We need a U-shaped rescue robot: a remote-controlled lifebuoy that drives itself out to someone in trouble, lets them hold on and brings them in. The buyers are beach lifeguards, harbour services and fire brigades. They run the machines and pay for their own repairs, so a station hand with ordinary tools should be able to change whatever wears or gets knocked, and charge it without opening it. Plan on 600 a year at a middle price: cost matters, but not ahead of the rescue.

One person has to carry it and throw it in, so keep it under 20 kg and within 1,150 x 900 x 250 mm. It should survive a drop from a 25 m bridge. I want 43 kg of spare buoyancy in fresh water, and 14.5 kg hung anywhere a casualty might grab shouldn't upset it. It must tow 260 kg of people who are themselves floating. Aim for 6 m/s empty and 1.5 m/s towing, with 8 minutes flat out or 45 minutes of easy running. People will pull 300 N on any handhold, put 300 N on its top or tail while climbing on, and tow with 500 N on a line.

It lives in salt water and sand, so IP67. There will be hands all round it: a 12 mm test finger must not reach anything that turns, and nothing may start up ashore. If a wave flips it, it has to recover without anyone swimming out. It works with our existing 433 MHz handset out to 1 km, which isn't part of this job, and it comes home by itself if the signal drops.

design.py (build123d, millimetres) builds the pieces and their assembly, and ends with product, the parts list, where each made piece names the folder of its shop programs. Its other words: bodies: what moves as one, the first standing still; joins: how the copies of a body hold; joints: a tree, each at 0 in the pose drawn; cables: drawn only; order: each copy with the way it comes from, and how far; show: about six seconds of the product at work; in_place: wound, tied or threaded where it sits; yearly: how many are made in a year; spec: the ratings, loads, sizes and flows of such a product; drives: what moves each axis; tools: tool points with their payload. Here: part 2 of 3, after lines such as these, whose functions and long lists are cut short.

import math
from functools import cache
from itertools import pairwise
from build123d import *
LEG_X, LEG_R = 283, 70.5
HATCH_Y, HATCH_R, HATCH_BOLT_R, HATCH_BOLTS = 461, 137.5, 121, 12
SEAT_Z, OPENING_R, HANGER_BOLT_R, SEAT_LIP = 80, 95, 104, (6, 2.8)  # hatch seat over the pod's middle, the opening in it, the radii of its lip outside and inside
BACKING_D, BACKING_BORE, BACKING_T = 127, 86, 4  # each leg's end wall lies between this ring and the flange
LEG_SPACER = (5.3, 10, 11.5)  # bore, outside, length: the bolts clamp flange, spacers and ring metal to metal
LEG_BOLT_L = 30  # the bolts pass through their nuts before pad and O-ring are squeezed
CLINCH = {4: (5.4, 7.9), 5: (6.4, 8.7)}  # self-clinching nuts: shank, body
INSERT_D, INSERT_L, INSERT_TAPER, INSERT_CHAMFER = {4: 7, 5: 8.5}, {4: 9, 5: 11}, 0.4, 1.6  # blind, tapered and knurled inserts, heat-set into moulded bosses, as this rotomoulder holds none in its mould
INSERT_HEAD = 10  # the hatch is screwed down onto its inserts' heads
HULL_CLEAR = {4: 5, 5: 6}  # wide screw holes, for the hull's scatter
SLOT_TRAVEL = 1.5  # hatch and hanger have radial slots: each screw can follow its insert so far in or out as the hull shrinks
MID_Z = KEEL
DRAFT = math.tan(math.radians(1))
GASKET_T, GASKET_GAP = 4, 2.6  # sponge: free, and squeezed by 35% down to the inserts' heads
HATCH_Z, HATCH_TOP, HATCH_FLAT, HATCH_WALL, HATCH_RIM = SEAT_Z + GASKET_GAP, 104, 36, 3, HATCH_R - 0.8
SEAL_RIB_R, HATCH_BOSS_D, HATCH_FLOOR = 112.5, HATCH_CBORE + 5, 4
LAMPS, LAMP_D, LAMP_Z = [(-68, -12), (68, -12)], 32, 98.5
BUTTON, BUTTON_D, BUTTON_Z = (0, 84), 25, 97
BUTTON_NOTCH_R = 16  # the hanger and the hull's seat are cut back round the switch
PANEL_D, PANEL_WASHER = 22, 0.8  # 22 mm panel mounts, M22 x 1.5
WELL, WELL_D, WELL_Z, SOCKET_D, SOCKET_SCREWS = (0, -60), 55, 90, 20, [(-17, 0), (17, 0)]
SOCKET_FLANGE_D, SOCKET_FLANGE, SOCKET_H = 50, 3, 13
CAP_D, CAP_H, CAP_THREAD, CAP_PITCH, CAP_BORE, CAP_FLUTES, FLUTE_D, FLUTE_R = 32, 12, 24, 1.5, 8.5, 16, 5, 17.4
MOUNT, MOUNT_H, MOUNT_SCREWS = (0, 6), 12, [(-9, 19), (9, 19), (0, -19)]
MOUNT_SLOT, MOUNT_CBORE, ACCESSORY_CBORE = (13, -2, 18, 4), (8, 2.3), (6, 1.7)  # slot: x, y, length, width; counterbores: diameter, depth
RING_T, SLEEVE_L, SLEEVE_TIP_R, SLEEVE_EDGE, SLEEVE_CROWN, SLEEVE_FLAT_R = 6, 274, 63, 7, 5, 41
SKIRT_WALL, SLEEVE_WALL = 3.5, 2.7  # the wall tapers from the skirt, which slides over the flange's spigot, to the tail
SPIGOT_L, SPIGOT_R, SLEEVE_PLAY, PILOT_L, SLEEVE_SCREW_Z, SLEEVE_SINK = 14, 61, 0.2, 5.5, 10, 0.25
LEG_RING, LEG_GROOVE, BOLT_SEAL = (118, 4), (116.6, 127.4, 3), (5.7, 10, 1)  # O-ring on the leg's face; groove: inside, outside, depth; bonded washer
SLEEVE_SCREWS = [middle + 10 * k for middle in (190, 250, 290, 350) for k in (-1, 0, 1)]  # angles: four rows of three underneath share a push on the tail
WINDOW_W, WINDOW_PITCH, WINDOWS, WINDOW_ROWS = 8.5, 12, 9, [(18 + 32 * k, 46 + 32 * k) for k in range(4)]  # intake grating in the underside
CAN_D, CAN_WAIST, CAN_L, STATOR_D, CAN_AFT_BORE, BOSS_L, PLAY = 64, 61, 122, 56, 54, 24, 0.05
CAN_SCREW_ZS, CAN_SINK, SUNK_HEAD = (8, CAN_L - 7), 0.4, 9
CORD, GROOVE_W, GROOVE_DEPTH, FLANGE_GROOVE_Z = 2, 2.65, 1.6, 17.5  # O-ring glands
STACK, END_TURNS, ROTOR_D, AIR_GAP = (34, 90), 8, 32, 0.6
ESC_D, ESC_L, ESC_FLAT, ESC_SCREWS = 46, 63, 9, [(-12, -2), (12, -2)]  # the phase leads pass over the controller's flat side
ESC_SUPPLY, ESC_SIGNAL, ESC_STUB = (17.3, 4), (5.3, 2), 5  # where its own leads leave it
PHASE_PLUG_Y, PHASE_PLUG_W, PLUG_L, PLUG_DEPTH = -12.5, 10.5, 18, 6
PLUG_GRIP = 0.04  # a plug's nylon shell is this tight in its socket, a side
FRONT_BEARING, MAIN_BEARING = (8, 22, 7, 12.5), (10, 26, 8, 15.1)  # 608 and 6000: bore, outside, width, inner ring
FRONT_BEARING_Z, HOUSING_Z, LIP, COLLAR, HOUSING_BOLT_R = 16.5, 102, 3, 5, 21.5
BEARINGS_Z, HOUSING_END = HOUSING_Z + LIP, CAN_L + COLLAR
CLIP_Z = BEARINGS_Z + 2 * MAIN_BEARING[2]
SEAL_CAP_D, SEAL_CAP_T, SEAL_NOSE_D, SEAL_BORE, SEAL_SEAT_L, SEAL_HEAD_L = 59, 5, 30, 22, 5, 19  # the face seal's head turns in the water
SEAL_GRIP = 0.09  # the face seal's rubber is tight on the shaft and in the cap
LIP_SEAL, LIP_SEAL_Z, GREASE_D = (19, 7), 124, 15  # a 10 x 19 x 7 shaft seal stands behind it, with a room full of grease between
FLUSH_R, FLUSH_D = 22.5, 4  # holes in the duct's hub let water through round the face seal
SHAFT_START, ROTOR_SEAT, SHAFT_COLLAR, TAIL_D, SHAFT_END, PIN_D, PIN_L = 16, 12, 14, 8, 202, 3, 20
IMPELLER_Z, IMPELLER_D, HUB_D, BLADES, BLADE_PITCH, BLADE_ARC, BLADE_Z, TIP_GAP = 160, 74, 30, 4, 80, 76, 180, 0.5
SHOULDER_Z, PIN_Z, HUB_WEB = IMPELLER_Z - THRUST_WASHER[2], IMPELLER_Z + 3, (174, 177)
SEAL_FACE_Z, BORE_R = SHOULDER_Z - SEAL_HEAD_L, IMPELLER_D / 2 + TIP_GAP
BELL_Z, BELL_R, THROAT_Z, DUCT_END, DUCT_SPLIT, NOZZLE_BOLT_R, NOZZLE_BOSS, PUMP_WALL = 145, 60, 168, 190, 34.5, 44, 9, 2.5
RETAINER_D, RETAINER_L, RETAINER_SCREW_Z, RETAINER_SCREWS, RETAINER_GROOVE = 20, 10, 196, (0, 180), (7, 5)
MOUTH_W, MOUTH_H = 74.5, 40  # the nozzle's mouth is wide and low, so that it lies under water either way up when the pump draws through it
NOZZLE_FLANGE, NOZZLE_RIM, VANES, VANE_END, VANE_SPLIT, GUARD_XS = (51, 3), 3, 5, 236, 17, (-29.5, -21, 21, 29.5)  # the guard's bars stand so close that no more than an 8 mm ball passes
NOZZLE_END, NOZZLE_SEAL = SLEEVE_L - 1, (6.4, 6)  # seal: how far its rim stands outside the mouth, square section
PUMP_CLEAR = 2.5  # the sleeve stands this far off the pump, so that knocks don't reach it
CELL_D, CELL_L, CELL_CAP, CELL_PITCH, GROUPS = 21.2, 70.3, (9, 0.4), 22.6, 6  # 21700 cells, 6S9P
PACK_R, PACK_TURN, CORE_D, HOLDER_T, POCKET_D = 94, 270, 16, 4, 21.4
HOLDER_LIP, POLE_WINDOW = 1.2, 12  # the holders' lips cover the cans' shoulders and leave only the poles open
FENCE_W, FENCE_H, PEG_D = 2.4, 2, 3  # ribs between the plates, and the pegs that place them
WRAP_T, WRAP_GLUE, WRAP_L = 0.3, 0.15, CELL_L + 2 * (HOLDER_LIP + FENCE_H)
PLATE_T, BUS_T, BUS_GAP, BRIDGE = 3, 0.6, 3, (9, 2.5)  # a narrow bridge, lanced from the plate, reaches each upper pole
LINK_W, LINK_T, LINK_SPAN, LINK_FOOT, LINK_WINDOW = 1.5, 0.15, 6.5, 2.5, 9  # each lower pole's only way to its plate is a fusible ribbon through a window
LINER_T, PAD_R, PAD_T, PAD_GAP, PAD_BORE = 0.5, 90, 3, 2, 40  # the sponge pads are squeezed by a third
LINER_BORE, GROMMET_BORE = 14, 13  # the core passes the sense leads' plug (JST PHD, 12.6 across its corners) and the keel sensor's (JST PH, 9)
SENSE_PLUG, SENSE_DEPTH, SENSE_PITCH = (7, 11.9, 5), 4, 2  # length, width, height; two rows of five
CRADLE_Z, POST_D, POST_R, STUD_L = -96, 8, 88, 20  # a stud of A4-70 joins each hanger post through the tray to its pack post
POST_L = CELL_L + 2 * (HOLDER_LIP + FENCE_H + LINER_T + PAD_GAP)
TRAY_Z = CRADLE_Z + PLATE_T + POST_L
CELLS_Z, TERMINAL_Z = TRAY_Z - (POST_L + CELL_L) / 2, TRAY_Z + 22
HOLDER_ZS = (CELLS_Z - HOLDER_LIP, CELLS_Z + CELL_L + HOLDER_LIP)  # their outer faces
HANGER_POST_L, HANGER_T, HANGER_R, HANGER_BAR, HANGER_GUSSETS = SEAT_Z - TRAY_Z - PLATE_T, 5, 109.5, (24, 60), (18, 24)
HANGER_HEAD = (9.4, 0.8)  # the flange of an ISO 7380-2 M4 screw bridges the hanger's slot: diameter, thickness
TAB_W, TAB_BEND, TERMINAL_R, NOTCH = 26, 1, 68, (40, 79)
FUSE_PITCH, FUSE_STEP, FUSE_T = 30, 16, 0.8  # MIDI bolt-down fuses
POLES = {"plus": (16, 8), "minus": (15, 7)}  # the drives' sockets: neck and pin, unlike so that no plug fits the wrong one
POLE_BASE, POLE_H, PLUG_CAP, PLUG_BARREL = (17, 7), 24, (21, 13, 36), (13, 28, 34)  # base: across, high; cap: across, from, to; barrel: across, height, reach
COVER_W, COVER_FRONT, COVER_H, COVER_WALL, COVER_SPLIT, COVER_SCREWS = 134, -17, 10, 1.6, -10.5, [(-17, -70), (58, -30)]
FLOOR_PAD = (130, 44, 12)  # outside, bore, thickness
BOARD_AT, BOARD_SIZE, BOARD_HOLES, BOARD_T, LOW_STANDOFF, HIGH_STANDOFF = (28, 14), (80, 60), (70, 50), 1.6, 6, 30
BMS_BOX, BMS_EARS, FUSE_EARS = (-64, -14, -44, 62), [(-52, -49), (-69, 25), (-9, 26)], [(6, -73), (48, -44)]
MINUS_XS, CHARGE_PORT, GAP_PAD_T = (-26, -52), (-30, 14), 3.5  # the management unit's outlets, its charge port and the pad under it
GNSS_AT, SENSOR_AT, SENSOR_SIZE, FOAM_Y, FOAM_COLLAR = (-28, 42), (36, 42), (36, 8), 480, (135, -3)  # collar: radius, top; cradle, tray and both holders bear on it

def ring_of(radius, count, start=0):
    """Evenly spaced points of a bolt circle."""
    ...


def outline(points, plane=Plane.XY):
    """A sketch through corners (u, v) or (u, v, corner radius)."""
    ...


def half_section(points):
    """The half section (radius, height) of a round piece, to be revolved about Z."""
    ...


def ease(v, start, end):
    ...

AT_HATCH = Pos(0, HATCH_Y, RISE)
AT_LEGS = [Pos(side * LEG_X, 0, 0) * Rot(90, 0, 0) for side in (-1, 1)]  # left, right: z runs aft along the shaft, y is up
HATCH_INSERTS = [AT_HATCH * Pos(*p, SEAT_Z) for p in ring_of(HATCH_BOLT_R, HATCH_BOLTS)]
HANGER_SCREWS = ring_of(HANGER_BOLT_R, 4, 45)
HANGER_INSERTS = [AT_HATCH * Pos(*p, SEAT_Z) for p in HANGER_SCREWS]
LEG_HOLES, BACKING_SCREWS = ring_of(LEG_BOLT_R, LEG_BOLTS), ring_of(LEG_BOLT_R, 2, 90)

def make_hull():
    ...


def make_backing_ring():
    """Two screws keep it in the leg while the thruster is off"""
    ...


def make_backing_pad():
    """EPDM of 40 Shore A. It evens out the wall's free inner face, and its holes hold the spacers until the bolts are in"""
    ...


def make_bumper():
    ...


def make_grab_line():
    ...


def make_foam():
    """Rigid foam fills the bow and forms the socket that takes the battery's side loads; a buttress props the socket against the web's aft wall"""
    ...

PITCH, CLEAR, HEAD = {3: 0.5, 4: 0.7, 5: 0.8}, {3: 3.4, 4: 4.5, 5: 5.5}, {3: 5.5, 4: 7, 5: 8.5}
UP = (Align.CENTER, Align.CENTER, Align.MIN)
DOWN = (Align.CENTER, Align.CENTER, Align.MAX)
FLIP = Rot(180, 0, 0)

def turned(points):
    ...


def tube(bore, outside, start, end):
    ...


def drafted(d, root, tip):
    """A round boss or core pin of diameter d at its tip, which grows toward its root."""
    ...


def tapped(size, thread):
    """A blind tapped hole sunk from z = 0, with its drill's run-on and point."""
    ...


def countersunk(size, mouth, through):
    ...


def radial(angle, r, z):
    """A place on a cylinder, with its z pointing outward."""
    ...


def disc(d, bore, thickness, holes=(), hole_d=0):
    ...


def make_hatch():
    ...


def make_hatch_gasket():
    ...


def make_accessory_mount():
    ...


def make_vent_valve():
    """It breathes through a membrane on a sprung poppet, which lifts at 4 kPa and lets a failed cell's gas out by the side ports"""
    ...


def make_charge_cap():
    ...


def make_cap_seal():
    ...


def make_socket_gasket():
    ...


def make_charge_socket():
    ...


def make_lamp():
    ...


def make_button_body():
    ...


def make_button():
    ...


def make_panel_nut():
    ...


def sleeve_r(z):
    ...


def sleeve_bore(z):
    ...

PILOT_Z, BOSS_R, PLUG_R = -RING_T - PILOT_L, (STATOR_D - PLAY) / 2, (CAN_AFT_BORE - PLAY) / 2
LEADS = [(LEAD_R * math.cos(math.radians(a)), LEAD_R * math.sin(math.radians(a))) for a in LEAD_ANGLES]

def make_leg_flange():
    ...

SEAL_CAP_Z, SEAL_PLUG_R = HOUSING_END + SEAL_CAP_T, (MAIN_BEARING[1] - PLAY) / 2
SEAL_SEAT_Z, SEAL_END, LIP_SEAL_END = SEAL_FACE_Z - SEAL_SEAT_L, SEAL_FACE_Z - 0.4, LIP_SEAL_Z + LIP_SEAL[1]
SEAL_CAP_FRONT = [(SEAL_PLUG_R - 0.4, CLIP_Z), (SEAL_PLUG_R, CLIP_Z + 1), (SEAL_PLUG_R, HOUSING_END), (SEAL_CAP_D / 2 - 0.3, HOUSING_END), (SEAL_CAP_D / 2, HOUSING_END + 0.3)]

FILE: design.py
SEAL_CAP_BACK = [(SEAL_CAP_D / 2, SEAL_CAP_Z - 0.5), (SEAL_CAP_D / 2 - 0.5, SEAL_CAP_Z), (SEAL_NOSE_D / 2, SEAL_CAP_Z, 0.8), (SEAL_NOSE_D / 2, SEAL_END - 0.5), (SEAL_NOSE_D / 2 - 0.5, SEAL_END)]
SEAL_CAP_DRY = [(SEAL_BORE / 2, CLIP_Z), (SEAL_BORE / 2, LIP_SEAL_Z - 1.5), (LIP_SEAL[0] / 2, LIP_SEAL_Z), (LIP_SEAL[0] / 2, LIP_SEAL_END), (GREASE_D / 2, LIP_SEAL_END)]
SEAL_CAP_WET = [(SEAL_BORE / 2 + 0.4, SEAL_END), (SEAL_BORE / 2, SEAL_END - 1), (SEAL_BORE / 2, SEAL_SEAT_Z), (GREASE_D / 2, SEAL_SEAT_Z)]
CAP_BOLTS, DUCT_BOLTS = ring_of(HOUSING_BOLT_R, 3), ring_of(HOUSING_BOLT_R, 3, 60)


def make_seal_cap():
    with BuildPart() as cap:
        revolve(half_section(SEAL_CAP_FRONT + SEAL_CAP_BACK + SEAL_CAP_WET + SEAL_CAP_DRY[::-1]), Axis.Z)
        with Locations(*[(*p, SEAL_CAP_Z) for p in CAP_BOLTS]):
            add(countersunk(4, SUNK_HEAD + 0.2, SEAL_CAP_T + 1), mode=Mode.SUBTRACT)
        with Locations(*[(*p, SEAL_CAP_Z) for p in DUCT_BOLTS]):
            Hole(CLEAR[4] / 2, SEAL_CAP_T + 1)
    return cap.part


# Journals k5 for the bearings, which slide to theirs over the seal's land; the rotor is bonded on; the impeller overhangs on the tail
JOURNAL_FIT, ROTOR_GLUE, PIN_FIT, TAIL_R, CLIP_GROOVE = 0.005, 0.03, 0.02, (TAIL_D - 0.04) / 2, (8, 1.05)
SHAFT_STEPS = [(FRONT_BEARING[0] + JOURNAL_FIT, SHAFT_START, FRONT_BEARING_Z + FRONT_BEARING[2]), (ROTOR_SEAT - ROTOR_GLUE, FRONT_BEARING_Z + FRONT_BEARING[2], STACK[1]),
               (SHAFT_COLLAR, STACK[1], BEARINGS_Z), (MAIN_BEARING[0] + JOURNAL_FIT, BEARINGS_Z, SHOULDER_Z), (2 * TAIL_R, SHOULDER_Z, SHAFT_END)]
SEAL_LAND = (MAIN_BEARING[0] - 0.01, CLIP_Z, SHOULDER_Z - CLIP_Z)
SHAFT_GROOVES = [(CLIP_GROOVE[0], CLIP_Z, CLIP_GROOVE[1]), (RETAINER_GROOVE[0], RETAINER_SCREW_Z - RETAINER_GROOVE[1] / 2, RETAINER_GROOVE[1])]


def shaft_outside():
    """The shaft's corners from front to tail: each step has a lead-in on the side that parts come from."""
    corners = []
    for k, (d, start, end) in enumerate(SHAFT_STEPS):
        corners += [(d / 2 - 0.4, start), (d / 2, start + 0.4)] if k <= 2 else [(d / 2, start)]
        corners += [(d / 2, end - 0.4), (d / 2 - 0.4, end)] if k >= 2 else [(d / 2, end)]
    return corners


def make_shaft():
    with BuildPart() as shaft:
        revolve(half_section([(0, SHAFT_START), *shaft_outside(), (0, SHAFT_END)]), Axis.Z)
        for d, start, width in (*SHAFT_GROOVES, SEAL_LAND):
            add(tube(d, SHAFT_COLLAR, start, start + width), mode=Mode.SUBTRACT)
        with Locations(radial(0, 0, PIN_Z)):
            Cylinder((PIN_D - PIN_FIT) / 2, SHAFT_COLLAR, mode=Mode.SUBTRACT)
    return shaft.part


def blade_plane(angle):
    """The radial plane at that angle, with its origin on the blade's helix: u is the radius, v runs aft."""
    return Plane(Pos(0, 0, BLADE_Z + BLADE_PITCH * angle / 360) * Rot(0, 0, angle) * Rot(90, 0, 0))


def blade_angles(count=8):
    return [BLADE_ARC * (k / count - 0.5) for k in range(count + 1)]


@cache
def behind_blades():
    """All that lies aft of the impeller's parting, which climbs with each blade and ramps back down to the next."""
    inner, angles, step = HUB_D / 2 - 1.5, blade_angles(), 360 / BLADES
    section = lambda angle: outline([(inner, 0), (100, 0), (100, 70), (inner, 70)], blade_plane(angle))
    with BuildPart() as sector:
        loft([section(a) for a in angles])
        loft([section(angles[-1]), Rot(0, 0, step) * section(angles[0])], ruled=True)
    with BuildPart() as side:
        add(tube(0, 2 * inner + 1.4, sum(HUB_WEB) / 2, 240))
        with PolarLocations(0, BLADES):
            add(sector.part)
    return side.part


IMPELLER_BORE = TAIL_D + 0.03


def impeller_moulding():
    hub, cored, (web_start, web_end), tip = HUB_D / 2, TAIL_D / 2 - 0.3, HUB_WEB, IMPELLER_D / 2
    drawn_forward = turned([(hub - 1, IMPELLER_Z), (hub - 0.5, IMPELLER_Z), (hub, DUCT_END), (hub - 1, DUCT_END)]) - behind_blades()
    drawn_aft = turned([(hub - 1, IMPELLER_Z), (hub + 0.2, IMPELLER_Z), (hub - 0.35, DUCT_END), (hub - 1, DUCT_END)]) & behind_blades()
    sections = []
    for angle in blade_angles():
        lens = 1 - (2 * angle / BLADE_ARC) ** 2
        root_t, tip_t = 0.7 + 1.4 * lens, 0.5 + 0.6 * lens
        sections.append(outline([(hub - 1, -root_t), (tip, -tip_t), (tip, tip_t), (hub - 1, root_t)], blade_plane(angle)))
    with BuildPart() as blade:
        loft(sections)
    with BuildPart() as impeller:
        revolve(half_section([(cored + 0.8, IMPELLER_Z), (7.3, IMPELLER_Z), (7.5, web_start), (hub - 2.9, web_start), (hub - 2.7, IMPELLER_Z), (hub - 0.6, IMPELLER_Z),
                              (hub - 0.6, DUCT_END), (hub - 2.7, DUCT_END), (hub - 2.9, web_end), (7.5, web_end), (7.3, DUCT_END),
                              (cored + 0.2, DUCT_END), (cored, sum(HUB_WEB) / 2), (cored + 0.2, IMPELLER_Z + 0.6)]), Axis.Z)
        add([drawn_forward, drawn_aft])
        with PolarLocations(0, BLADES):
            add(blade.part)
        with Locations((0, 0, IMPELLER_Z)):  # slot for the drive pin
            Box(PIN_L + 2, PIN_D + 0.2, PIN_Z - IMPELLER_Z + PIN_D / 2 + 0.3, align=UP, mode=Mode.SUBTRACT)
    return impeller.part


def make_impeller():
    with BuildPart() as impeller:
        add(impeller_moulding())
        with Locations((0, 0, DUCT_END)):
            Hole(IMPELLER_BORE / 2, DUCT_END - IMPELLER_Z)
    return impeller.part


def make_retainer():
    r, bore, end = RETAINER_D / 2, TAIL_D / 2, DUCT_END + RETAINER_L
    with BuildPart() as retainer:
        revolve(half_section([(bore, DUCT_END), (r, DUCT_END), (r, end - 0.5), (r - 0.5, end), (bore, end)]), Axis.Z)
        with Locations(*[radial(a, r, RETAINER_SCREW_Z) for a in RETAINER_SCREWS]):
            Hole(2, r)
    return retainer.part


def vanes(count, start, corners, split_r, front, back, thick):
    """Radial vanes within an outline. Inside split_r they are drawn aft and outside it forward, so each part tapers its own way."""
    lean = (back - front) * DRAFT * 0.55
    with BuildPart() as vane:
        for t0, t1, mode in ((thick + lean, thick - lean, Mode.INTERSECT), (thick - lean, thick + lean, Mode.SUBTRACT)):
            with BuildPart():
                extrude(outline([(-t0 / 2, front), (t0 / 2, front), (t1 / 2, back), (-t1 / 2, back)], Plane.YZ), LEG_R, (1, 0, 0))
                Cylinder(split_r, SLEEVE_L, rotation=(0, 0, 180), align=UP, mode=mode)
        add(turned(corners), mode=Mode.INTERSECT)
    return [Rot(0, 0, start + 360 * k / count) * vane.part for k in range(count)]


DUCT_HUB_Z, DUCT_SEAT = SEAL_CAP_Z - 4, 3.5
NOZZLE_BOLTS = ring_of(NOZZLE_BOLT_R, 6, 30)


def make_duct():
    skirt, hub, wall = SEAL_CAP_D / 2 + 0.22, CAN_D / 2, PUMP_WALL + 0.5
    seat = SEAL_CAP_Z + DUCT_SEAT
    cone = [(hub - 0.15, DUCT_HUB_Z), (hub, seat), (hub - 0.03, seat + 1), (HUB_D / 2 + 0.5, IMPELLER_Z - 2)]
    bell = [(BELL_R, BELL_Z), (BORE_R + 0.2, BELL_Z, 21), (BORE_R - 0.05, THROAT_Z), (BORE_R + 0.17, DUCT_END),
            (BORE_R + wall - 0.1, DUCT_END), (BORE_R + wall + 0.3, BELL_Z + wall, 18), (BELL_R - 0.03, BELL_Z + wall)]
    with BuildPart() as bosses:
        with Locations(*NOZZLE_BOLTS):
            add(drafted(NOZZLE_BOSS, BELL_Z + 1, DUCT_END))
        revolve(half_section([(BELL_R, BELL_Z + 1.5), (BORE_R + 1.8, BELL_Z + 1.5, 19.5), (BORE_R + 1.8, DUCT_END), (BELL_R, DUCT_END)]), Axis.Z, mode=Mode.INTERSECT)
    with BuildPart() as cores:  # the bosses are hollow down to the bell's wall
        with Locations(*NOZZLE_BOLTS):
            add(turned([(0, BELL_Z), (2.05, BELL_Z), (2.45, DUCT_END - 8), (0, DUCT_END - 8)]))
        revolve(half_section([(BELL_R, BELL_Z + wall - 0.7), (BORE_R + wall - 0.4, BELL_Z + wall - 0.7, 18.7), (BORE_R + wall - 0.4, DUCT_END), (BELL_R, DUCT_END)]), Axis.Z, mode=Mode.INTERSECT)
    with BuildPart() as hub_bosses:
        with Locations(*DUCT_BOLTS):
            add(drafted(12, IMPELLER_Z, SEAL_CAP_Z))
        revolve(half_section([(SEAL_NOSE_D / 2 + 0.4, SEAL_CAP_Z), (hub - 1, SEAL_CAP_Z), (hub - 1.5, SEAL_CAP_Z + 4), (SEAL_NOSE_D / 2 + 0.15, IMPELLER_Z - 4)]), Axis.Z, mode=Mode.INTERSECT)
    with BuildPart() as duct:
        revolve(half_section([*cone, (HUB_D / 2 - 2.5, IMPELLER_Z - 2), (skirt - 0.8, SEAL_CAP_Z + 3), (skirt - 0.75, SEAL_CAP_Z), (skirt, SEAL_CAP_Z), (skirt + 0.1, DUCT_HUB_Z)]), Axis.Z)
        add(vanes(3, 0, [(hub - 1.2, seat), (DUCT_SPLIT + 1, seat), (BELL_R - 5, BELL_Z + 1.5), (46, 153), (BORE_R + 2.5, 161), (BORE_R + 1, THROAT_Z), (DUCT_SPLIT - 2, THROAT_Z), (21, 147.5)],
                  DUCT_SPLIT, SEAL_CAP_Z, THROAT_Z, 3.4))
        revolve(half_section(bell), Axis.Z)
        add([bosses.part, hub_bosses.part])
        with Locations(*DUCT_BOLTS):
            add(drafted(HEAD[4] + 0.8, IMPELLER_Z + 5, seat), mode=Mode.SUBTRACT)
        with Locations(*[(*p, SEAL_CAP_Z) for p in DUCT_BOLTS]):
            Cylinder(CLEAR[4] / 2, DUCT_SEAT, align=UP, mode=Mode.SUBTRACT)
        with Locations(*[(*p, DUCT_END) for p in NOZZLE_BOLTS]):
            Cylinder(2.5, 8, align=DOWN, mode=Mode.SUBTRACT)
        add(cores.part, mode=Mode.SUBTRACT)
        with Locations(*[(*p, IMPELLER_Z) for p in ring_of(FLUSH_R, 3, 30)]):
            Cylinder(FLUSH_D / 2, IMPELLER_Z - seat, align=DOWN, mode=Mode.SUBTRACT)
    return duct.part


def mouth_plan(out, z=0):
    with BuildSketch(Plane.XY.offset(z)) as plan:
        SlotOverall(MOUTH_W + 2 * out, MOUTH_H + 2 * out)
    return plan.sketch


def nozzle_form(out, count=8):
    """From the duct's round bore to the low mouth, so far outside the water's way."""
    bore, length = 2 * BORE_R + 0.3, VANE_END - DUCT_END
    with BuildPart() as form:
        for t in (k / count for k in range(count + 1)):
            slope = 3 * t * (1 - t) * (bore - MOUTH_H) / length
            with BuildSketch(Plane.XY.offset(DUCT_END + t * length)):
                SlotOverall((bore + 0.3) * (1 - t) + MOUTH_W * t + 2 * out, bore + (MOUTH_H - bore) * (0.9 * ease(t, 0, 1) + 0.1 * t) + 2 * out * math.hypot(1, slope))
        loft()
    return form.part


def make_nozzle():
    """Its rim centres it on the duct's bosses; the vanes take the swirl out of the jet, and with their ring and four bars keep fingers out."""
    (flange_r, flange_t), hub, wall = NOZZLE_FLANGE, HUB_D / 2, PUMP_WALL
    rim, nose, ring = NOZZLE_BOLT_R + NOZZLE_BOSS / 2 + 0.2, DUCT_END + 2, VANE_END - 12
    with BuildPart() as guard:
        add(vanes(VANES, 90, [(hub - 1.2, nose), (BORE_R + 2, nose), (BORE_R + 2, VANE_END), (VANE_SPLIT + 1, VANE_END), (VANE_SPLIT + 1, ring),
                              (6.5, ring), (10.6, 216.8), (hub - 1.4, 209)], VANE_SPLIT, nose, VANE_END, 2.2))
        revolve(half_section([(VANE_SPLIT, ring - 2), (VANE_SPLIT + 1.55, ring - 2), (VANE_SPLIT + 1.7, VANE_END), (VANE_SPLIT + 0.15, VANE_END)]), Axis.Z)
        for x in GUARD_XS:
            extrude(half_section([(x - 0.75, ring + 4), (x + 0.75, ring + 4), (x + 0.85, VANE_END), (x - 0.85, VANE_END)]), amount=BORE_R, both=True)
        add(nozzle_form(wall / 2), mode=Mode.INTERSECT)
    with BuildPart() as nozzle:
        add(nozzle_form(wall))
        extrude(mouth_plan(wall, VANE_END), amount=NOZZLE_END - VANE_END, taper=0.55)
        chamfer(nozzle.edges().group_by(Axis.Z)[-1], 0.8)
        revolve(half_section([(BORE_R, DUCT_END), (BORE_R, DUCT_END + flange_t), (flange_r - 0.1, DUCT_END + flange_t), (flange_r, DUCT_END - NOZZLE_RIM),
                              (rim + 0.5, DUCT_END - NOZZLE_RIM), (rim + 0.04, DUCT_END - NOZZLE_RIM + 0.8), (rim, DUCT_END)]), Axis.Z)
        add(nozzle_form(0), mode=Mode.SUBTRACT)
        extrude(mouth_plan(0, VANE_END), amount=NOZZLE_END - VANE_END, taper=-0.55, mode=Mode.SUBTRACT)
        add(guard.part)
        revolve(half_section([(hub, nose), (hub - 0.3, 211, 15), (3.5, 233, 3), (0, 233.5), (0, 230.5), (1.9, 230.5), (hub - wall - 0.3, 210.4, 12.5), (hub - wall, nose)]), Axis.Z)
        with Locations(*[(*p, DUCT_END + flange_t) for p in NOZZLE_BOLTS]):
            Hole(CLEAR[4] / 2, flange_t)
    return nozzle.part


def make_nozzle_seal():
    """It is squeezed by 30% between the nozzle and the sleeve's collar, so that the pump draws no air there."""
    out, section = NOZZLE_SEAL
    with BuildPart() as seal:
        extrude(mouth_plan(out), amount=section)
        extrude(mouth_plan(out - section), amount=section, mode=Mode.SUBTRACT)
    return seal.part


COLLAR_SEAT_Z = SLEEVE_L - SKIRT_WALL


def sleeve_form(inset):
    end = SLEEVE_L - inset
    edge = end - SLEEVE_CROWN + inset / 5
    radius, start = (sleeve_bore, -5) if inset else (sleeve_r, 0)
    return turned([(0, start), (radius(start), start), (radius(edge), edge, SLEEVE_EDGE - inset), (SLEEVE_FLAT_R, end, 50 - inset), (0, end)])

def sleeve_windows():
    with BuildPart() as windows:
        with BuildSketch(Plane((0, -LEG_R - 2, 0), x_dir=(-1, 0, 0), z_dir=(0, 1, 0))):
            for start, end in WINDOW_ROWS:
                with Locations(*[(WINDOW_PITCH * (k - (WINDOWS - 1) / 2), (start + end) / 2) for k in range(WINDOWS)]):
                    RectangleRounded(WINDOW_W, end - start, 3)
        extrude(amount=LEG_R * 0.75, taper=1)
    return windows.part


def sleeve_moulding():
    (out, section), root = NOZZLE_SEAL, COLLAR_SEAT_Z + 1.5
    mouth = COLLAR_SEAT_Z - section - 0.5
    with BuildPart() as collar:
        extrude(mouth_plan(out + 2, root), amount=mouth - root, taper=1)
        extrude(mouth_plan(out + 0.1, mouth), amount=COLLAR_SEAT_Z - mouth, taper=0.8, mode=Mode.SUBTRACT)
        chamfer(collar.faces().sort_by(Axis.Z)[0].inner_wires()[0].edges(), 0.45)
    with BuildPart() as sleeve:
        add(sleeve_form(0))
        add(sleeve_form(SLEEVE_WALL), mode=Mode.SUBTRACT)
        chamfer(sleeve.edges().group_by(Axis.Z)[0].sort_by(SortBy.RADIUS)[0], 0.6)
        add(collar.part)
        add(sleeve_windows(), mode=Mode.SUBTRACT)
        extrude(mouth_plan(PUMP_WALL + PUMP_CLEAR, mouth), amount=SLEEVE_L + 1 - mouth, taper=1, mode=Mode.SUBTRACT)
    return sleeve.part


def make_sleeve():
    with BuildPart() as sleeve:
        add(sleeve_moulding())
        with Locations(*[radial(a, sleeve_r(SLEEVE_SCREW_Z), SLEEVE_SCREW_Z) for a in SLEEVE_SCREWS]):
            add(countersunk(4, SUNK_HEAD + 2 * SLEEVE_SINK, 5), mode=Mode.SUBTRACT)
    return sleeve.part


def make_stator():
    (start, end), bore, r = STACK, ROTOR_D / 2 + AIR_GAP, (STATOR_D - PLAY) / 2
    return turned([(bore, start), (bore + 1, start), (bore + 1, start - END_TURNS, 2), (r - 2, start - END_TURNS, 3), (r - 2, start), (r, start),
                   (r, end), (r - 2, end), (r - 2, end + END_TURNS, 3), (bore + 1, end + END_TURNS, 2), (bore + 1, end), (bore, end)])


def make_seal_head():
    """Carbon ring, bellows and spring: they turn with the shaft, and the spring is pressed to its working length by the thrust washer."""
    bore, face, end = (SEAL_LAND[0] - SEAL_GRIP) / 2, SEAL_FACE_Z, SHOULDER_Z
    return turned([(bore, face), (8, face), (8, face + 2), (10, face + 2), (10, face + 7), (8.5, face + 7), (8.5, end - 3), (10, end - 3),
                   (10, end - 1), (8, end - 1), (8, end), (bore, end)])


def make_lip_seal():
    """Its lip points at the grease."""
    (outside, width), land = LIP_SEAL, SEAL_LAND[0] / 2
    r = outside / 2 + 0.1
    return turned([(land + 0.5, 0), (r, 0), (r, width), (r - 1.2, width), (r - 1.2, 1.5), (land + 2, 1.5), (land + 2, width - 1), (land + 0.6, width - 1),
                   (land - 0.2, width - 2), (land + 0.5, width - 4)])


PHASE_POLES = [(x, PHASE_PLUG_Y) for x, _ in LEADS]


def phase_plug_plan(inset=0):
    with BuildSketch() as plan:
        SlotCenterPoint(PHASE_POLES[1], PHASE_POLES[0], PHASE_PLUG_W - 2 * inset)
        with Locations((-3, PHASE_PLUG_Y + PHASE_PLUG_W / 2)):  # key
            Rectangle(3, 3)
    return plan.sketch


def make_phase_plug():
    with BuildPart() as plug:
        extrude(phase_plug_plan(), amount=-PLUG_L)
    return plug.part


def make_speed_controller():
    """Its aluminium base lies on the flange; the motor's socket is in its free end."""
    with BuildPart() as esc:
        revolve(half_section([(0, 0), (ESC_D / 2, 0), (ESC_D / 2, -ESC_L, 1), (0, -ESC_L)]), Axis.Z)
        split(bisect_by=Plane.XZ.offset(-ESC_FLAT))
        with Locations(*ESC_SCREWS):
            Hole(CLEAR[4] / 2)
        extrude(Pos(0, 0, -ESC_L) * phase_plug_plan(PLUG_GRIP), amount=PLUG_DEPTH, mode=Mode.SUBTRACT)
        with Locations(*[(side * ESC_SUPPLY[0], ESC_SUPPLY[1], -ESC_L) for side in (1, -1)]):
            Cylinder(4, ESC_STUB, align=DOWN)
    return esc.part


# ---------------------------------------------------------------- battery module
def lattice(a, b):
    return CELL_PITCH * (a + b / 2), CELL_PITCH * b * math.sqrt(3) / 2


GROUP_CELLS = [lattice(a, b) for a in (1, 2, 3) for b in range(5 - a)]  # nine in parallel fill one sixth of the drum
GROUP_TURNS = [Rot(0, 0, PACK_TURN + 360 * k / GROUPS) for k in range(GROUPS)]
CELL_PLACES = [(turn * Pos(*p)).position for turn in GROUP_TURNS for p in GROUP_CELLS]
POSTS = ring_of(POST_R, GROUPS, PACK_TURN)
HANGER_POSTS, PLAIN_POSTS = [p for p in POSTS if abs(p[0]) > 1], [p for p in POSTS if abs(p[0]) < 1]
TAB_ANGLE = 180 / GROUPS
PLUS_IN, MINUS_IN = ((turn * Rot(0, 0, TAB_ANGLE) * Pos(TERMINAL_R, 0)).position for turn in (GROUP_TURNS[0], GROUP_TURNS[-1]))
FUSE_INS = [PLUS_IN - Vector(k * FUSE_STEP, 0) for k in range(3)]  # right drive, charger, left drive
FUSE_OUTS = [p + Vector(0, FUSE_PITCH) for p in FUSE_INS]
OUTLETS = {"plus": FUSE_OUTS[::2], "minus": [Vector(x, FUSE_OUTS[0].Y) for x in MINUS_XS]}  # right drive, left drive
FUSES = [(a + b) / 2 for a, b in zip(FUSE_INS, FUSE_OUTS)]
BOARD_SCREWS = [(BOARD_AT[0] + i * BOARD_HOLES[0] / 2, BOARD_AT[1] + j * BOARD_HOLES[1] / 2) for i in (-1, 1) for j in (-1, 1)]
BUS_EDGE, PEG = (1 - BUS_GAP / lattice(0, 1)[1]) / 2, lattice(4 / 3, 4 / 3)  # how many rows a plate reaches past its outer cells' centres
TAB_ROOT, TAB_RISE = lattice(0, 4 + BUS_EDGE)[1], TERMINAL_Z - HOLDER_ZS[1]
LOWER_PLATES, UPPER_PLATES, TERMINAL_PLATES = (0, 2, 4), (1, 3), (0, GROUPS - 1)  # the group at which each plate starts
PLUS_UP, PLUS_DOWN = range(0, GROUPS, 2), range(1, GROUPS, 2)
LINK_PLACES = [turn * Pos(x, y) * Rot(0, 0, math.degrees(math.atan2(PEG[1] - y, PEG[0] - x))) for turn in GROUP_TURNS for x, y in GROUP_CELLS]


def make_cell():
    r, (cap_d, cap_h) = CELL_D / 2, CELL_CAP
    return turned([(0, 0), (r, 0), (r, CELL_L - cap_h), (cap_d / 2, CELL_L - cap_h), (cap_d / 2, CELL_L), (0, CELL_L)])


def cell_holder(plates, plus_groups):
    """Pockets with a lip on one side, higher by the cap's height at the plus ends, so that every cell is seated and all poles lie level.
    On the other side a fence round the rim and the posts, and one at the start of each plate."""
    fence_y, fence_x = lattice(0, -0.5)[1], 4
    with BuildPart() as holder:
        Cone(PACK_R, PACK_R - 0.04, HOLDER_T, align=UP)
        with BuildSketch():
            Circle(PACK_R)
            Circle(PACK_R - FENCE_H, mode=Mode.SUBTRACT)
            with Locations(*POSTS):
                Circle(POST_D / 2 + 1.8)
            with Locations(*[GROUP_TURNS[k] * Pos(fence_x, fence_y) for k in plates]):
                Rectangle(PACK_R - fence_x - 1.5, FENCE_W, align=(Align.MIN, Align.CENTER))
            with Locations(*[turn * Pos(PEG) for turn in GROUP_TURNS]):
                Circle(PEG_D / 2)
        extrude(amount=-FENCE_H)
        for plus, floor in ((False, HOLDER_LIP), (True, HOLDER_LIP + CELL_CAP[1])):
            with Locations(*[p for k, p in enumerate(CELL_PLACES) if (k // len(GROUP_CELLS) in plus_groups) == plus]):
                add(drafted(POCKET_D, HOLDER_T, floor), mode=Mode.SUBTRACT)
        with Locations(*CELL_PLACES):
            Hole(POLE_WINDOW / 2)
        with Locations(*POSTS):
            add(drafted(POST_D + 0.2, HOLDER_T, -FENCE_H), mode=Mode.SUBTRACT)
        add(drafted(CORE_D, HOLDER_T, 0), mode=Mode.SUBTRACT)
    return holder.part


def make_cell_holder():
    return cell_holder(LOWER_PLATES, PLUS_DOWN)


def make_upper_cell_holder():
    with BuildPart() as holder:
        add(mirror(cell_holder(UPPER_PLATES + TERMINAL_PLATES, PLUS_UP), Plane.XY, mode=Mode.PRIVATE))
    return holder.part


def make_pack_wrap():
    """A length of heat-shrink sleeve. Its lining melts onto the holders' rims, and so shuts the drum."""
    return tube(2 * (PACK_R + WRAP_GLUE), 2 * (PACK_R + WRAP_GLUE + WRAP_T), 0, WRAP_L)


def bus_corners(groups):
    """The outline of the copper that lies on one group of cells, or on two neighbours."""
    g = BUS_EDGE
    rest = [(1 - g, 3 + g)] if groups == 1 else [(0, 3 + g), (-1, 4 + g), (-3 - g, 4 + g), (-3 - g, 4), (1 - g, 0)]
    return [lattice(*corner) for corner in [(1 - g, -g), (3 + g, -g), (3 + g, 1), (1, 3 + g), *rest]]


def over_groups(points, groups, turn=0):
    return [(Rot(0, 0, turn + 360 * k / GROUPS) * Pos(p)).position for k in range(groups) for p in points]


def bus_plan(groups, turn=0):
    with BuildSketch() as plan:
        Polygon(*over_groups(bus_corners(groups), 1, turn), align=None)
        with Locations(*over_groups([PEG], groups, turn)):
            Circle(PEG_D / 2 + 0.1, mode=Mode.SUBTRACT)
    return plan.sketch


def make_bus_plate():
    """It lies flat on the holder, clear of the poles, with a window under each for its ribbon."""
    with BuildPart() as plate:
        extrude(bus_plan(2), amount=BUS_T)
        with Locations(*over_groups(GROUP_CELLS, 2)):
            Hole(LINK_WINDOW / 2)
    return plate.part


def make_cell_link():
    """The cell's fuse: one foot on its lower pole, a free loop through the window, one foot under the plate."""
    plate = -HOLDER_LIP - BUS_T
    face = [(-LINK_FOOT, 0), (0, 0), (LINK_WINDOW / 2 - 1, plate - 0.5), (LINK_WINDOW / 2 + 0.5, plate - 0.5), (LINK_SPAN, plate), (LINK_SPAN + LINK_FOOT, plate)]
    with BuildPart() as link:
        extrude(half_section(face + [(u, v - LINK_T) for u, v in face[::-1]]), amount=LINK_W / 2, both=True)
    return link.part


def bridged_sheet(groups, turn=0):
    """An upper plate with its bridges, which reach down to the poles and leave slits for the cells' gas."""
    length, width = BRIDGE
    underside = [(-length / 2, 0), (HOLDER_LIP - length / 2, -HOLDER_LIP), (length / 2 - HOLDER_LIP, -HOLDER_LIP), (length / 2, 0)]
    with BuildPart(mode=Mode.PRIVATE) as bridge:
        extrude(half_section(underside + [(u, v + BUS_T) for u, v in underside[::-1]]), amount=width / 2, both=True)
    with BuildPart() as plate:
        with BuildSketch():
            add(bus_plan(groups, turn))
            with Locations(*over_groups(GROUP_CELLS, groups, turn)):
                Rectangle(length, width, mode=Mode.SUBTRACT)
        extrude(amount=BUS_T)
        with Locations(*over_groups(GROUP_CELLS, groups, turn)):
            add(bridge.part)
    return plate.part


def make_upper_bus_plate():
    return bridged_sheet(2)


def tongue_corners():
    """The tab's level end, from its upper bend to the terminal."""
    half = [(TAB_ROOT, TAB_W / 2), (TAB_ROOT - 7, TAB_W / 2), (TERMINAL_R - 6, 5)]
    return half + [(x, -y) for x, y in half[::-1]]


def make_terminal_plate():
    """Its tab is folded over a plastic former once the tray is on."""
    root, inner, outer, top = TAB_ROOT, TAB_BEND, TAB_BEND + BUS_T, TAB_RISE + BUS_T
    riser = [(root, 0), (root + outer, 0, outer - 0.001), (root + outer, top, outer - 0.001), (root, top),
             (root, TAB_RISE), (root + inner, TAB_RISE, inner - 0.001), (root + inner, BUS_T, inner - 0.001), (root, BUS_T)]
    with BuildPart() as plate:
        add(bridged_sheet(1, -TAB_ANGLE))
        extrude(half_section(riser), amount=TAB_W / 2, both=True)
        extrude(outline(tongue_corners(), Plane.XY.offset(TAB_RISE)), amount=BUS_T, dir=(0, 0, 1))
        with Locations((TERMINAL_R, 0, top)):
            Hole(CLEAR[5] / 2, BUS_T)
    return plate.part


TAB_TURNS = [GROUP_TURNS[k] * Rot(0, 0, TAB_ANGLE) for k in TERMINAL_PLATES]


def liner(radius, bore, thickness, tabs):
    """A sheet over the bus plates, with a notch at each post and at each tab."""
    with BuildPart() as sheet:
        with BuildSketch():
            Circle(radius)
            Circle(bore / 2, mode=Mode.SUBTRACT)
            with PolarLocations(POST_R, GROUPS, PACK_TURN):
                SlotCenterPoint((POST_D, 0), (0, 0), POST_D + 1, mode=Mode.SUBTRACT)
            for turn in tabs:
                with Locations(turn * Pos(TAB_ROOT - 0.5, 0)):
                    Rectangle(TAB_W, TAB_W + 4, align=(Align.MIN, Align.CENTER), mode=Mode.SUBTRACT)
        extrude(amount=thickness)
    return sheet.part


def make_bottom_insulator():
    """Both insulators are bonded to the holders' fences, and silicone plugs the core and the tabs' notches, so that bilge water can't reach the copper"""
    return liner(PACK_R, LINER_BORE, LINER_T, [])


def make_pack_insulator():
    return liner(PACK_R, LINER_BORE, LINER_T, TAB_TURNS)


def make_pack_pad():
    return liner(PAD_R, PAD_BORE, PAD_T, TAB_TURNS)


def make_floor_pad():
    return disc(*FLOOR_PAD)


def make_cradle():
    return disc(2 * PACK_R, CORE_D, PLATE_T, POSTS, CLEAR[4])


def make_tray():
    with BuildPart() as tray:
        with BuildSketch():
            Circle(PACK_R)
            with Locations((0, -PACK_R)):  # cut back where the two tabs rise
                for side in (1, -1):
                    Polygon(*[(side * x, y + PACK_R) for x, y in ((16, -PACK_R), (16, -NOTCH[1]), (62, -NOTCH[1] + 27), (PACK_R, -NOTCH[1]), (PACK_R, -PACK_R))][::side], align=None, mode=Mode.SUBTRACT)
        extrude(amount=PLATE_T)
        Hole(CORE_D / 2)
        with Locations(*POSTS):
            Hole(CLEAR[4] / 2)
        with Locations(*BOARD_SCREWS, *COVER_SCREWS, *BMS_EARS, *FUSE_EARS):
            Hole(2.1)
    return tray.part


def make_tray_grommet():
    bore, hole, rim, lip = GROMMET_BORE / 2, CORE_D / 2, CORE_D / 2 + 1.5, 1.2
    return turned([(bore, -lip), (rim, -lip), (rim, 0), (hole, 0), (hole, PLATE_T), (rim, PLATE_T), (rim, PLATE_T + lip), (bore, PLATE_T + lip)])


def make_hanger():
    with BuildSketch() as windows:
        Circle(OPENING_R - 1)
        with Locations(BUTTON):
            Circle(BUTTON_NOTCH_R)
        with Locations((0, sum(HANGER_BAR) / 2)):
            Rectangle(2 * HANGER_R, HANGER_BAR[1] - HANGER_BAR[0], mode=Mode.SUBTRACT)
        for places, gusset in zip((HANGER_POSTS, HANGER_SCREWS), HANGER_GUSSETS):
            with Locations(*places):
                Circle(gusset, mode=Mode.SUBTRACT)
        fillet(windows.vertices(), 3)
    with BuildPart() as hanger:
        add(disc(2 * HANGER_R, 0, HANGER_T, HANGER_POSTS, HULL_CLEAR[4]))
        extrude(windows.sketch, amount=HANGER_T, both=True, mode=Mode.SUBTRACT)
        with BuildSketch():  # the screws' slots are open to the rim
            for way in (Vector(p).normalized() for p in HANGER_SCREWS):
                SlotCenterPoint(way * HANGER_R, way * (HANGER_BOLT_R - SLOT_TRAVEL + (HULL_CLEAR[4] - 4) / 2), HULL_CLEAR[4])
        extrude(amount=HANGER_T, mode=Mode.SUBTRACT)
        fillet(hanger.edges().filter_by(Axis.Z).filter_by(lambda e: e.center().length > HANGER_R - 1 and abs(e.center().Y) > 1), 1)
        with Locations(*[p for p in BOARD_SCREWS if p[1] > HANGER_BAR[0]]):  # ways in for the key
            Hole(3.5)
        with Locations(SENSOR_AT):  # the sensor's plug passes here
            Hole(5)
    return hanger.part


POST_THREAD = 11


def tapped_post(length):
    with BuildPart() as post:
        Cylinder(POST_D / 2, length, align=UP)
        chamfer(post.edges().filter_by(GeomType.CIRCLE), 0.4)
        with Locations(Pos(0, 0, length), FLIP):
            add(tapped(4, POST_THREAD), mode=Mode.SUBTRACT)
    return post.part


def make_pack_post():
    return tapped_post(POST_L)


def make_hanger_post():
    return tapped_post(HANGER_POST_L)


UNIT_Z, BMS_TOP = TRAY_Z + LOW_STANDOFF, TERMINAL_Z - 2


def bms_plan(inset=0):
    x0, x1, y0, y1 = BMS_BOX
    with BuildSketch() as plan:
        with Locations(((x0 + x1) / 2, (y0 + y1) / 2)):
            RectangleRounded(x1 - x0 - 2 * inset, y1 - y0 - 2 * inset, 3)
    return plan.sketch


def make_charge_plug(inset=0):
    """XT60: two cut corners key it."""
    half = 4 - inset
    with BuildPart() as plug:
        extrude(outline([(-8, -half), (5.5, -half), (8, -1.5), (8, 1.5), (5.5, half), (-8, half)]), amount=PLUG_L, dir=(0, 0, 1))
    return plug.part


SENSE_PLACE = Pos(BMS_BOX[1] - SENSE_DEPTH, 0, BMS_TOP - SENSE_PLUG[2])


def make_sense_plug(inset=0):
    """Its contacts lie deep in the shell, so that the live leads can't touch each other or the tray; two cut corners key it."""
    length, half, top = SENSE_PLUG[0], SENSE_PLUG[1] / 2, SENSE_PLUG[2] / 2 - inset
    with BuildPart() as plug:
        extrude(outline([(-half, -top), (half, -top), (half, 1.5), (half - 1, top), (1 - half, top), (-half, 1.5)], Plane.YZ), amount=length, dir=(1, 0, 0))
    return plug.part


def make_bms():
    with BuildPart() as bms:
        with BuildSketch(Plane.XY.offset(UNIT_Z)):
            add(bms_plan())
            SlotCenterPoint(MINUS_IN + Vector(0, FUSE_PITCH / 2), MINUS_IN, 18)
        extrude(amount=BMS_TOP - UNIT_Z)
        with Locations(*[(*p, UNIT_Z) for p in BMS_EARS]):
            Box(11, 11, 1.5, align=UP)
            Hole(CLEAR[3] / 2, mode=Mode.SUBTRACT)
        with Locations(*[(p.X, p.Y, TERMINAL_Z) for p in (MINUS_IN, *OUTLETS["minus"])]):
            Cylinder(6, 2, align=DOWN)
            Hole(2.5, 11)
        with Locations((*CHARGE_PORT, BMS_TOP - PLUG_DEPTH)):
            add(make_charge_plug(PLUG_GRIP), mode=Mode.SUBTRACT)
        with Locations(SENSE_PLACE):
            add(make_sense_plug(PLUG_GRIP), mode=Mode.SUBTRACT)
    return bms.part


def make_gap_pad():
    """It leads the management unit's heat into the tray."""
    with BuildPart() as pad:
        extrude(bms_plan(2), amount=GAP_PAD_T)
    return pad.part


def make_fuse_holder():
    top = TERMINAL_Z - FUSE_T
    with BuildPart() as holder:
        with BuildSketch(Plane.XY.offset(UNIT_Z)):
            with Locations(FUSES[1]):
                RectangleRounded(2 * FUSE_STEP + 18, FUSE_PITCH + 18, 3)
        extrude(amount=top - 5 - UNIT_Z)
        with Locations(*[(*p, UNIT_Z) for p in FUSE_EARS]):
            Box(11, 11, 1.5, align=UP)
            Hole(CLEAR[3] / 2)
        with Locations(*[(p.X, p.Y, top) for p in FUSE_INS + FUSE_OUTS]):
            Cylinder(6, 5, align=DOWN)
            Hole(2.5, 11)
    return holder.part


def make_fuse():
    with BuildPart() as fuse:
        with BuildSketch():
            SlotCenterToCenter(FUSE_PITCH, 12, rotation=90)
            with Locations((0, -FUSE_PITCH / 2), (0, FUSE_PITCH / 2)):
                Circle(CLEAR[5] / 2, mode=Mode.SUBTRACT)
        extrude(amount=-FUSE_T)
        Box(12, 10, 8)
    return fuse.part


POWER_D, STUD_DEPTH, CHARGE_LUG = 6.5, 9.7, (0.8, 20, 4.8)  # the lug's thickness, reach and barrel


def make_pole_socket(pole):
    """It is screwed into its terminal by its own stud; the contact lies deep in a plastic neck."""
    (neck, pin), (base, base_h) = POLES[pole], POLE_BASE
    with BuildPart() as socket:
        revolve(half_section([(0, -STUD_DEPTH), (2.5, -STUD_DEPTH), (2.5, 0), (base / 2, 0), (base / 2, base_h), (neck / 2, base_h), (neck / 2, POLE_H - 0.8),
                              (neck / 2 - 0.8, POLE_H), (pin / 2, POLE_H), (pin / 2, PLUG_CAP[1]), (0, PLUG_CAP[1])]), Axis.Z)
    return socket.part


def make_pole_plug(pole):
    (neck, pin), (cap, start, end), (barrel, height, reach) = POLES[pole], PLUG_CAP, PLUG_BARREL
    with BuildPart() as plug:
        with Locations(radial(0, 0, height)):
            Cylinder(barrel / 2, reach, align=UP)
        revolve(half_section([(0, start), (cap / 2, start), (cap / 2, end, 2), (0, end)]), Axis.Z)
        add(tube(pin, neck - 2 * PLUG_GRIP, start, POLE_H), mode=Mode.SUBTRACT)
    return plug.part


def make_charge_lug():
    thickness, reach, barrel = CHARGE_LUG
    with BuildPart() as lug:
        with BuildSketch():
            Circle(5)
            Rectangle(reach / 2, 3, align=(Align.MIN, Align.CENTER))
            Circle(CLEAR[5] / 2, mode=Mode.SUBTRACT)
        extrude(amount=thickness)
        with Locations(radial(0, reach, barrel / 2)):
            Cylinder(barrel / 2, reach / 2 + 1, align=DOWN)
    return lug.part


COVER_Z, CEILING_Z = TRAY_Z + PLATE_T, TERMINAL_Z + COVER_H


def cover_form(inset):
    with BuildPart() as form:
        with BuildSketch(Plane.XY.offset(COVER_Z)):
            Circle(PACK_R - 0.2 - inset)
            with Locations((0, COVER_FRONT - inset)):
                Rectangle(COVER_W - 2 * inset, PACK_R, align=(Align.CENTER, Align.MAX), mode=Mode.INTERSECT)
        extrude(amount=CEILING_Z + COVER_WALL - inset - COVER_Z, taper=1)
        fillet(form.edges().group_by(Axis.Z)[1] + form.edges().group_by(Axis.Z)[2], 2.2 - inset)
    return form.part


def make_terminal_cover():
    """It shuts in the tabs, the fuses and all that the switch can't make dead, with a wall between plus and minus."""
    wall, (x0, x1, _, _) = COVER_WALL, BMS_BOX
    with BuildPart() as room:
        add(cover_form(wall))
        partition = [(COVER_SPLIT + side * (0.55 + DRAFT / 2 * (z - COVER_Z)), z) for side, z in ((-1, COVER_Z), (1, COVER_Z), (1, CEILING_Z), (-1, CEILING_Z))]
        extrude(half_section(partition), amount=PACK_R, both=True, mode=Mode.SUBTRACT)
        with Locations(*COVER_SCREWS):
            add(drafted(7, CEILING_Z, TRAY_Z + HIGH_STANDOFF), mode=Mode.SUBTRACT)
        for left, right, top in ((x0 - 0.5, x1 + 0.5, BMS_TOP + 0.5), (FUSE_OUTS[1].X - 3, FUSE_OUTS[1].X + 3, TERMINAL_Z + CHARGE_LUG[2] + 0.5)):
            flare = DRAFT * (top - COVER_Z)
            notch = [(left - flare, COVER_Z), (right + flare, COVER_Z), (right, top), (left, top)]
            extrude(outline(notch, Plane.XZ.offset(-COVER_FRONT)), amount=2 * wall, both=True)
    with BuildPart() as cover:
        add(cover_form(0))
        add(room.part, mode=Mode.SUBTRACT)
        for pole, places in OUTLETS.items():
            with Locations(*[(p.X, p.Y, CEILING_Z + wall) for p in places]):
                Hole(POLES[pole][0] / 2 + 0.3, wall + 0.2)
        with Locations(*COVER_SCREWS):
            Hole(CLEAR[3] / 2)
    return cover.part


def make_control_board():
    with BuildPart() as board:
        with BuildSketch():
            RectangleRounded(*BOARD_SIZE, 3)
            with GridLocations(*BOARD_HOLES, 2, 2):
                Circle(1.6, mode=Mode.SUBTRACT)
        extrude(amount=BOARD_T)
    return board.part


def make_water_sensor():
    r, h = SENSOR_SIZE[0] / 2, SENSOR_SIZE[1]
    return turned([(0, -h), (r, -h, 1), (r, 0), (0, 0)])


def block(length, width, height):
    with BuildPart() as unit:
        with BuildSketch():
            RectangleRounded(length, width, 2)
        extrude(amount=height)
    return unit.part


# ---------------------------------------------------------------- standard parts
def screw(size, length, head, key, socket_depth):
    """A socket screw from its head's half section; it bears on z = 0."""
    tip = 0.12 * size
    with BuildPart() as bolt:
        revolve(half_section([(0, -length), (size / 2 - tip, -length), (size / 2, tip - length), *head]), Axis.Z)
        with BuildSketch(Plane.XY.offset(head[-1][1])):
            RegularPolygon(key / 2, 6, major_radius=False)
        extrude(amount=-socket_depth, mode=Mode.SUBTRACT)
    return bolt.part


def cap_screw(size, length):
    r = HEAD[size] / 2
    return screw(size, length, [(size / 2, 0), (r, 0), (r, 0.9 * size), (r - 0.08 * size, size), (0, size)], {3: 2.5, 4: 3, 5: 4}[size], 0.55 * size)


def button_screw(size, length):
    r, h = 0.95 * size, 0.55 * size
    return screw(size, length, [(size / 2, 0), (r, 0), (r, 0.15 * h), (0.7 * r, 0.7 * h), (0.42 * r, h), (0, h)], {3: 2, 4: 2.5, 5: 3}[size], 0.6 * h)


def sunk_screw(length):
    return screw(4, length, [(2, 2 - SUNK_HEAD / 2), (SUNK_HEAD / 2, 0), (0, 0)], 2.5, 1.8)


def make_hanger_screw():
    """ISO 7380-2 M4 x 10: a button head on a flange."""
    (flange, thick), r, h = HANGER_HEAD, 3.6, 2.2
    return screw(4, 10, [(2, 0), (flange / 2, 0), (flange / 2, thick), (r, thick), (0.75 * r, 0.8 * h), (0.45 * r, h), (0, h)], 2.5, 0.6 * h)


def make_post_stud():
    """DIN 976 M4, threaded throughout."""
    return turned([(0, -STUD_L), (1.5, -STUD_L), (2, 0.5 - STUD_L), (2, -0.5), (1.5, 0), (0, 0)])


def make_terminal_screw():
    """M5 x 12; it bears on the flat washer that is captive under its spring washer."""
    washers, r = 2.3, HEAD[5] / 2
    return screw(5, STUD_DEPTH, [(2.5, 0), (5, 0), (5, 1), (4.6, 1), (4.6, washers), (r, washers), (r, washers + 5), (0, washers + 5)], 4, 2.75)


def make_hull_insert(size, proud):
    r, deep = INSERT_D[size] / 2, INSERT_L[size]
    head = [(INSERT_HEAD / 2, 0), (INSERT_HEAD / 2, proud)] if proud else []
    return turned([(0, -deep), (r - INSERT_TAPER - INSERT_CHAMFER, -deep), (r - INSERT_TAPER, INSERT_CHAMFER - deep), (r, 0), *head, (size / 2, proud), (size / 2, 2 - deep), (0, 2 - deep)])


def make_clinch_nut(size):
    shank, body = CLINCH[size]
    return turned([(size / 2, -0.9), (shank / 2, -0.9), (shank / 2, 0), (body / 2, 0), (body / 2, 2), (size / 2, 2)])


def o_ring(bore, cord=CORD):
    with BuildPart() as ring:
        Torus((bore + cord) / 2, cord / 2)
    return ring.part


def make_e_clip():
    with BuildPart() as clip:
        add(disc(16, CLIP_GROOVE[0], 1))
        Box(10, CLIP_GROOVE[0] * 0.85, 3, align=(Align.MIN, Align.CENTER, Align.CENTER), mode=Mode.SUBTRACT)
    return clip.part


AFLOAT = Pos(0, 0, MID_Z)
POD = AFLOAT * AT_HATCH
JETS = [AFLOAT * leg * Pos(0, 0, RING_T) for leg in AT_LEGS]
SOCKET_Z, BOARD_Z, DECK_Z = WELL_Z + 0.8, TRAY_Z + HIGH_STANDOFF, SEAT_Z + HANGER_T
PANEL_MOUNTS = [(*LAMPS[0], LAMP_Z), (*LAMPS[1], LAMP_Z), (*BUTTON, BUTTON_Z), (*MOUNT, HATCH_TOP)]
PLUG_HEADINGS = {"plus": (0, 140), "minus": (-50, 180)}
PLUG_PLACES = {pole: [Pos(p.X, p.Y, TERMINAL_Z) * Rot(0, 0, heading) for p, heading in zip(OUTLETS[pole], PLUG_HEADINGS[pole])] for pole in POLES}
LUG_PLACE = Pos(FUSE_OUTS[1].X, FUSE_OUTS[1].Y, TERMINAL_Z) * Rot(0, 0, 90)
TERMINALS = [(PLUS_IN, BUS_T), (MINUS_IN, BUS_T), (FUSE_INS[1], 0), (FUSE_INS[2], 0), (FUSE_OUTS[1], CHARGE_LUG[0])]  # each with the height of what its screw clamps
SPACER_Z = -RING_T - LEG_SPACER[2]
BACKING_Z, ESC_END = SPACER_Z - BACKING_T, PILOT_Z - ESC_L
BEARING_ZS = [BEARINGS_Z, BEARINGS_Z + MAIN_BEARING[2]]


def on_jets(piece, *places):
    return [jet * place * piece for jet in JETS for place in places or [Location()]]


def in_pod(piece, points, z, turn=Location()):
    return [POD * Pos(*tuple(p)[:2], z) * turn * piece for p in points]


def bearing_rings(bore, outside, width, between):
    return tube(bore, between, 0, width), tube(between + 0.1, outside, 0, width)


if __name__ == "__main__":
    front_inner, front_outer = bearing_rings(*FRONT_BEARING)
    main_inner, main_outer = bearing_rings(*MAIN_BEARING)
    cell, bus, upper_bus, terminal, pad = make_cell(), make_bus_plate(), make_upper_bus_plate(), make_terminal_plate(), make_pack_pad()
    hull_insert, hanger_insert = make_hull_insert(5, GASKET_GAP), make_hull_insert(4, 0)

    panel_washer, panel_nut, terminal_screw = disc(BUTTON_D + 1, PANEL_D, 1), make_panel_nut(), make_terminal_screw()
    fuse, sensor, plus_plug, minus_plug = make_fuse(), make_water_sensor(), make_pole_plug("plus"), make_pole_plug("minus")
    frame_screw, pump_screw, link = button_screw(4, 10), cap_screw(4, 10), make_cell_link()
    cell_top, mount_at = CELLS_Z + CELL_L, POD * Pos(*MOUNT, HATCH_TOP)
    assembly = Compound(children=[
        AFLOAT * make_hull(),  # Hull-1
        AFLOAT * make_foam(),  # Buoyancy foam-1
        AFLOAT * make_bumper(),  # Bumper-1
        AFLOAT * make_grab_line(),  # Grab line-1
        *[AFLOAT * place * hull_insert for place in HATCH_INSERTS],  # Hull insert
        *[AFLOAT * place * hanger_insert for place in HANGER_INSERTS],  # Hanger insert
        POD * Pos(0, 0, (SEAT_Z + HATCH_Z - GASKET_T) / 2) * make_hatch_gasket(),  # Hatch gasket-1
        POD * make_hatch(),  # Hatch-1
        *in_pod(button_screw(5, 12), ring_of(HATCH_BOLT_R, HATCH_BOLTS), HATCH_Z + HATCH_FLOOR),  # Hatch screw
        *in_pod(make_lamp(), LAMPS, LAMP_Z + PANEL_WASHER),  # Lamp
        *in_pod(make_button_body(), [BUTTON], BUTTON_Z + PANEL_WASHER),  # Power switch
        *in_pod(make_button(), [BUTTON], BUTTON_Z + PANEL_WASHER),  # Power button
        *[POD * Pos(x, y, z - 0.1) * panel_washer for x, y, z in PANEL_MOUNTS],  # Sealing washer
        *[POD * Pos(x, y, z - HATCH_WALL) * panel_nut for x, y, z in PANEL_MOUNTS],  # Panel nut
        *in_pod(tube(3, 4, -5, 0), [Vector(WELL) + Vector(p) for p in SOCKET_SCREWS], WELL_Z),  # Socket insert
        *in_pod(make_socket_gasket(), [WELL], WELL_Z - 0.1),  # Socket gasket
        *in_pod(make_charge_socket(), [WELL], SOCKET_Z),  # Charge socket
        *in_pod(button_screw(3, 8), [Vector(WELL) + Vector(p) for p in SOCKET_SCREWS], SOCKET_Z + SOCKET_FLANGE),  # Socket screw
        *in_pod(make_cap_seal(), [WELL], SOCKET_Z + SOCKET_H - 0.2),  # Cap seal
        *in_pod(make_charge_cap(), [WELL], SOCKET_Z + SOCKET_H + 1.6 - CAP_BORE),  # Charge cap
        *in_pod(tube(4, 5, -6, 0), [Vector(MOUNT) + Vector(p) for p in MOUNT_SCREWS], HATCH_TOP),  # Mount insert
        mount_at * make_accessory_mount(),  # Accessory mount-1
        *in_pod(button_screw(4, 16), [Vector(MOUNT) + Vector(p) for p in MOUNT_SCREWS], HATCH_TOP + MOUNT_H - MOUNT_CBORE[1]),  # Mount screw
        mount_at * Pos(0, 0, MOUNT_H - ACCESSORY_CBORE[1]) * button_screw(3, 4),  # Accessory screw-1
        *in_pod(make_vent_valve(), [MOUNT], HATCH_TOP + PANEL_WASHER),  # Vent valve
        *on_jets(make_backing_ring(), Pos(0, 0, BACKING_Z)),  # Backing ring
        *on_jets(make_clinch_nut(5), *[Pos(*p, BACKING_Z) * FLIP for p in LEG_HOLES]),  # Leg nut
        *on_jets(make_clinch_nut(4), *[Pos(*p, BACKING_Z) * FLIP for p in BACKING_SCREWS]),  # Backing nut
        *on_jets(make_backing_pad(), Pos(0, 0, SPACER_Z)),  # Backing pad
        *on_jets(tube(*LEG_SPACER[:2], 0, LEG_SPACER[2]), *[Pos(*p, SPACER_Z) for p in LEG_HOLES]),  # Leg spacer
        *on_jets(button_screw(4, 20), *[Pos(*p, -RING_T) for p in BACKING_SCREWS]),  # Backing screw
        *on_jets(o_ring(*LEG_RING), Pos(0, 0, LEG_GROOVE[2] / 2 - RING_T)),  # Leg O-ring
        *on_jets(make_leg_flange()),  # Leg flange
        *on_jets(disc(BOLT_SEAL[1], BOLT_SEAL[0], BOLT_SEAL[2]), *[Pos(*p) for p in LEG_HOLES]),  # Bolt seal
        *on_jets(cap_screw(5, LEG_BOLT_L), *[Pos(*p, BOLT_SEAL[2]) for p in LEG_HOLES]),  # Leg bolt
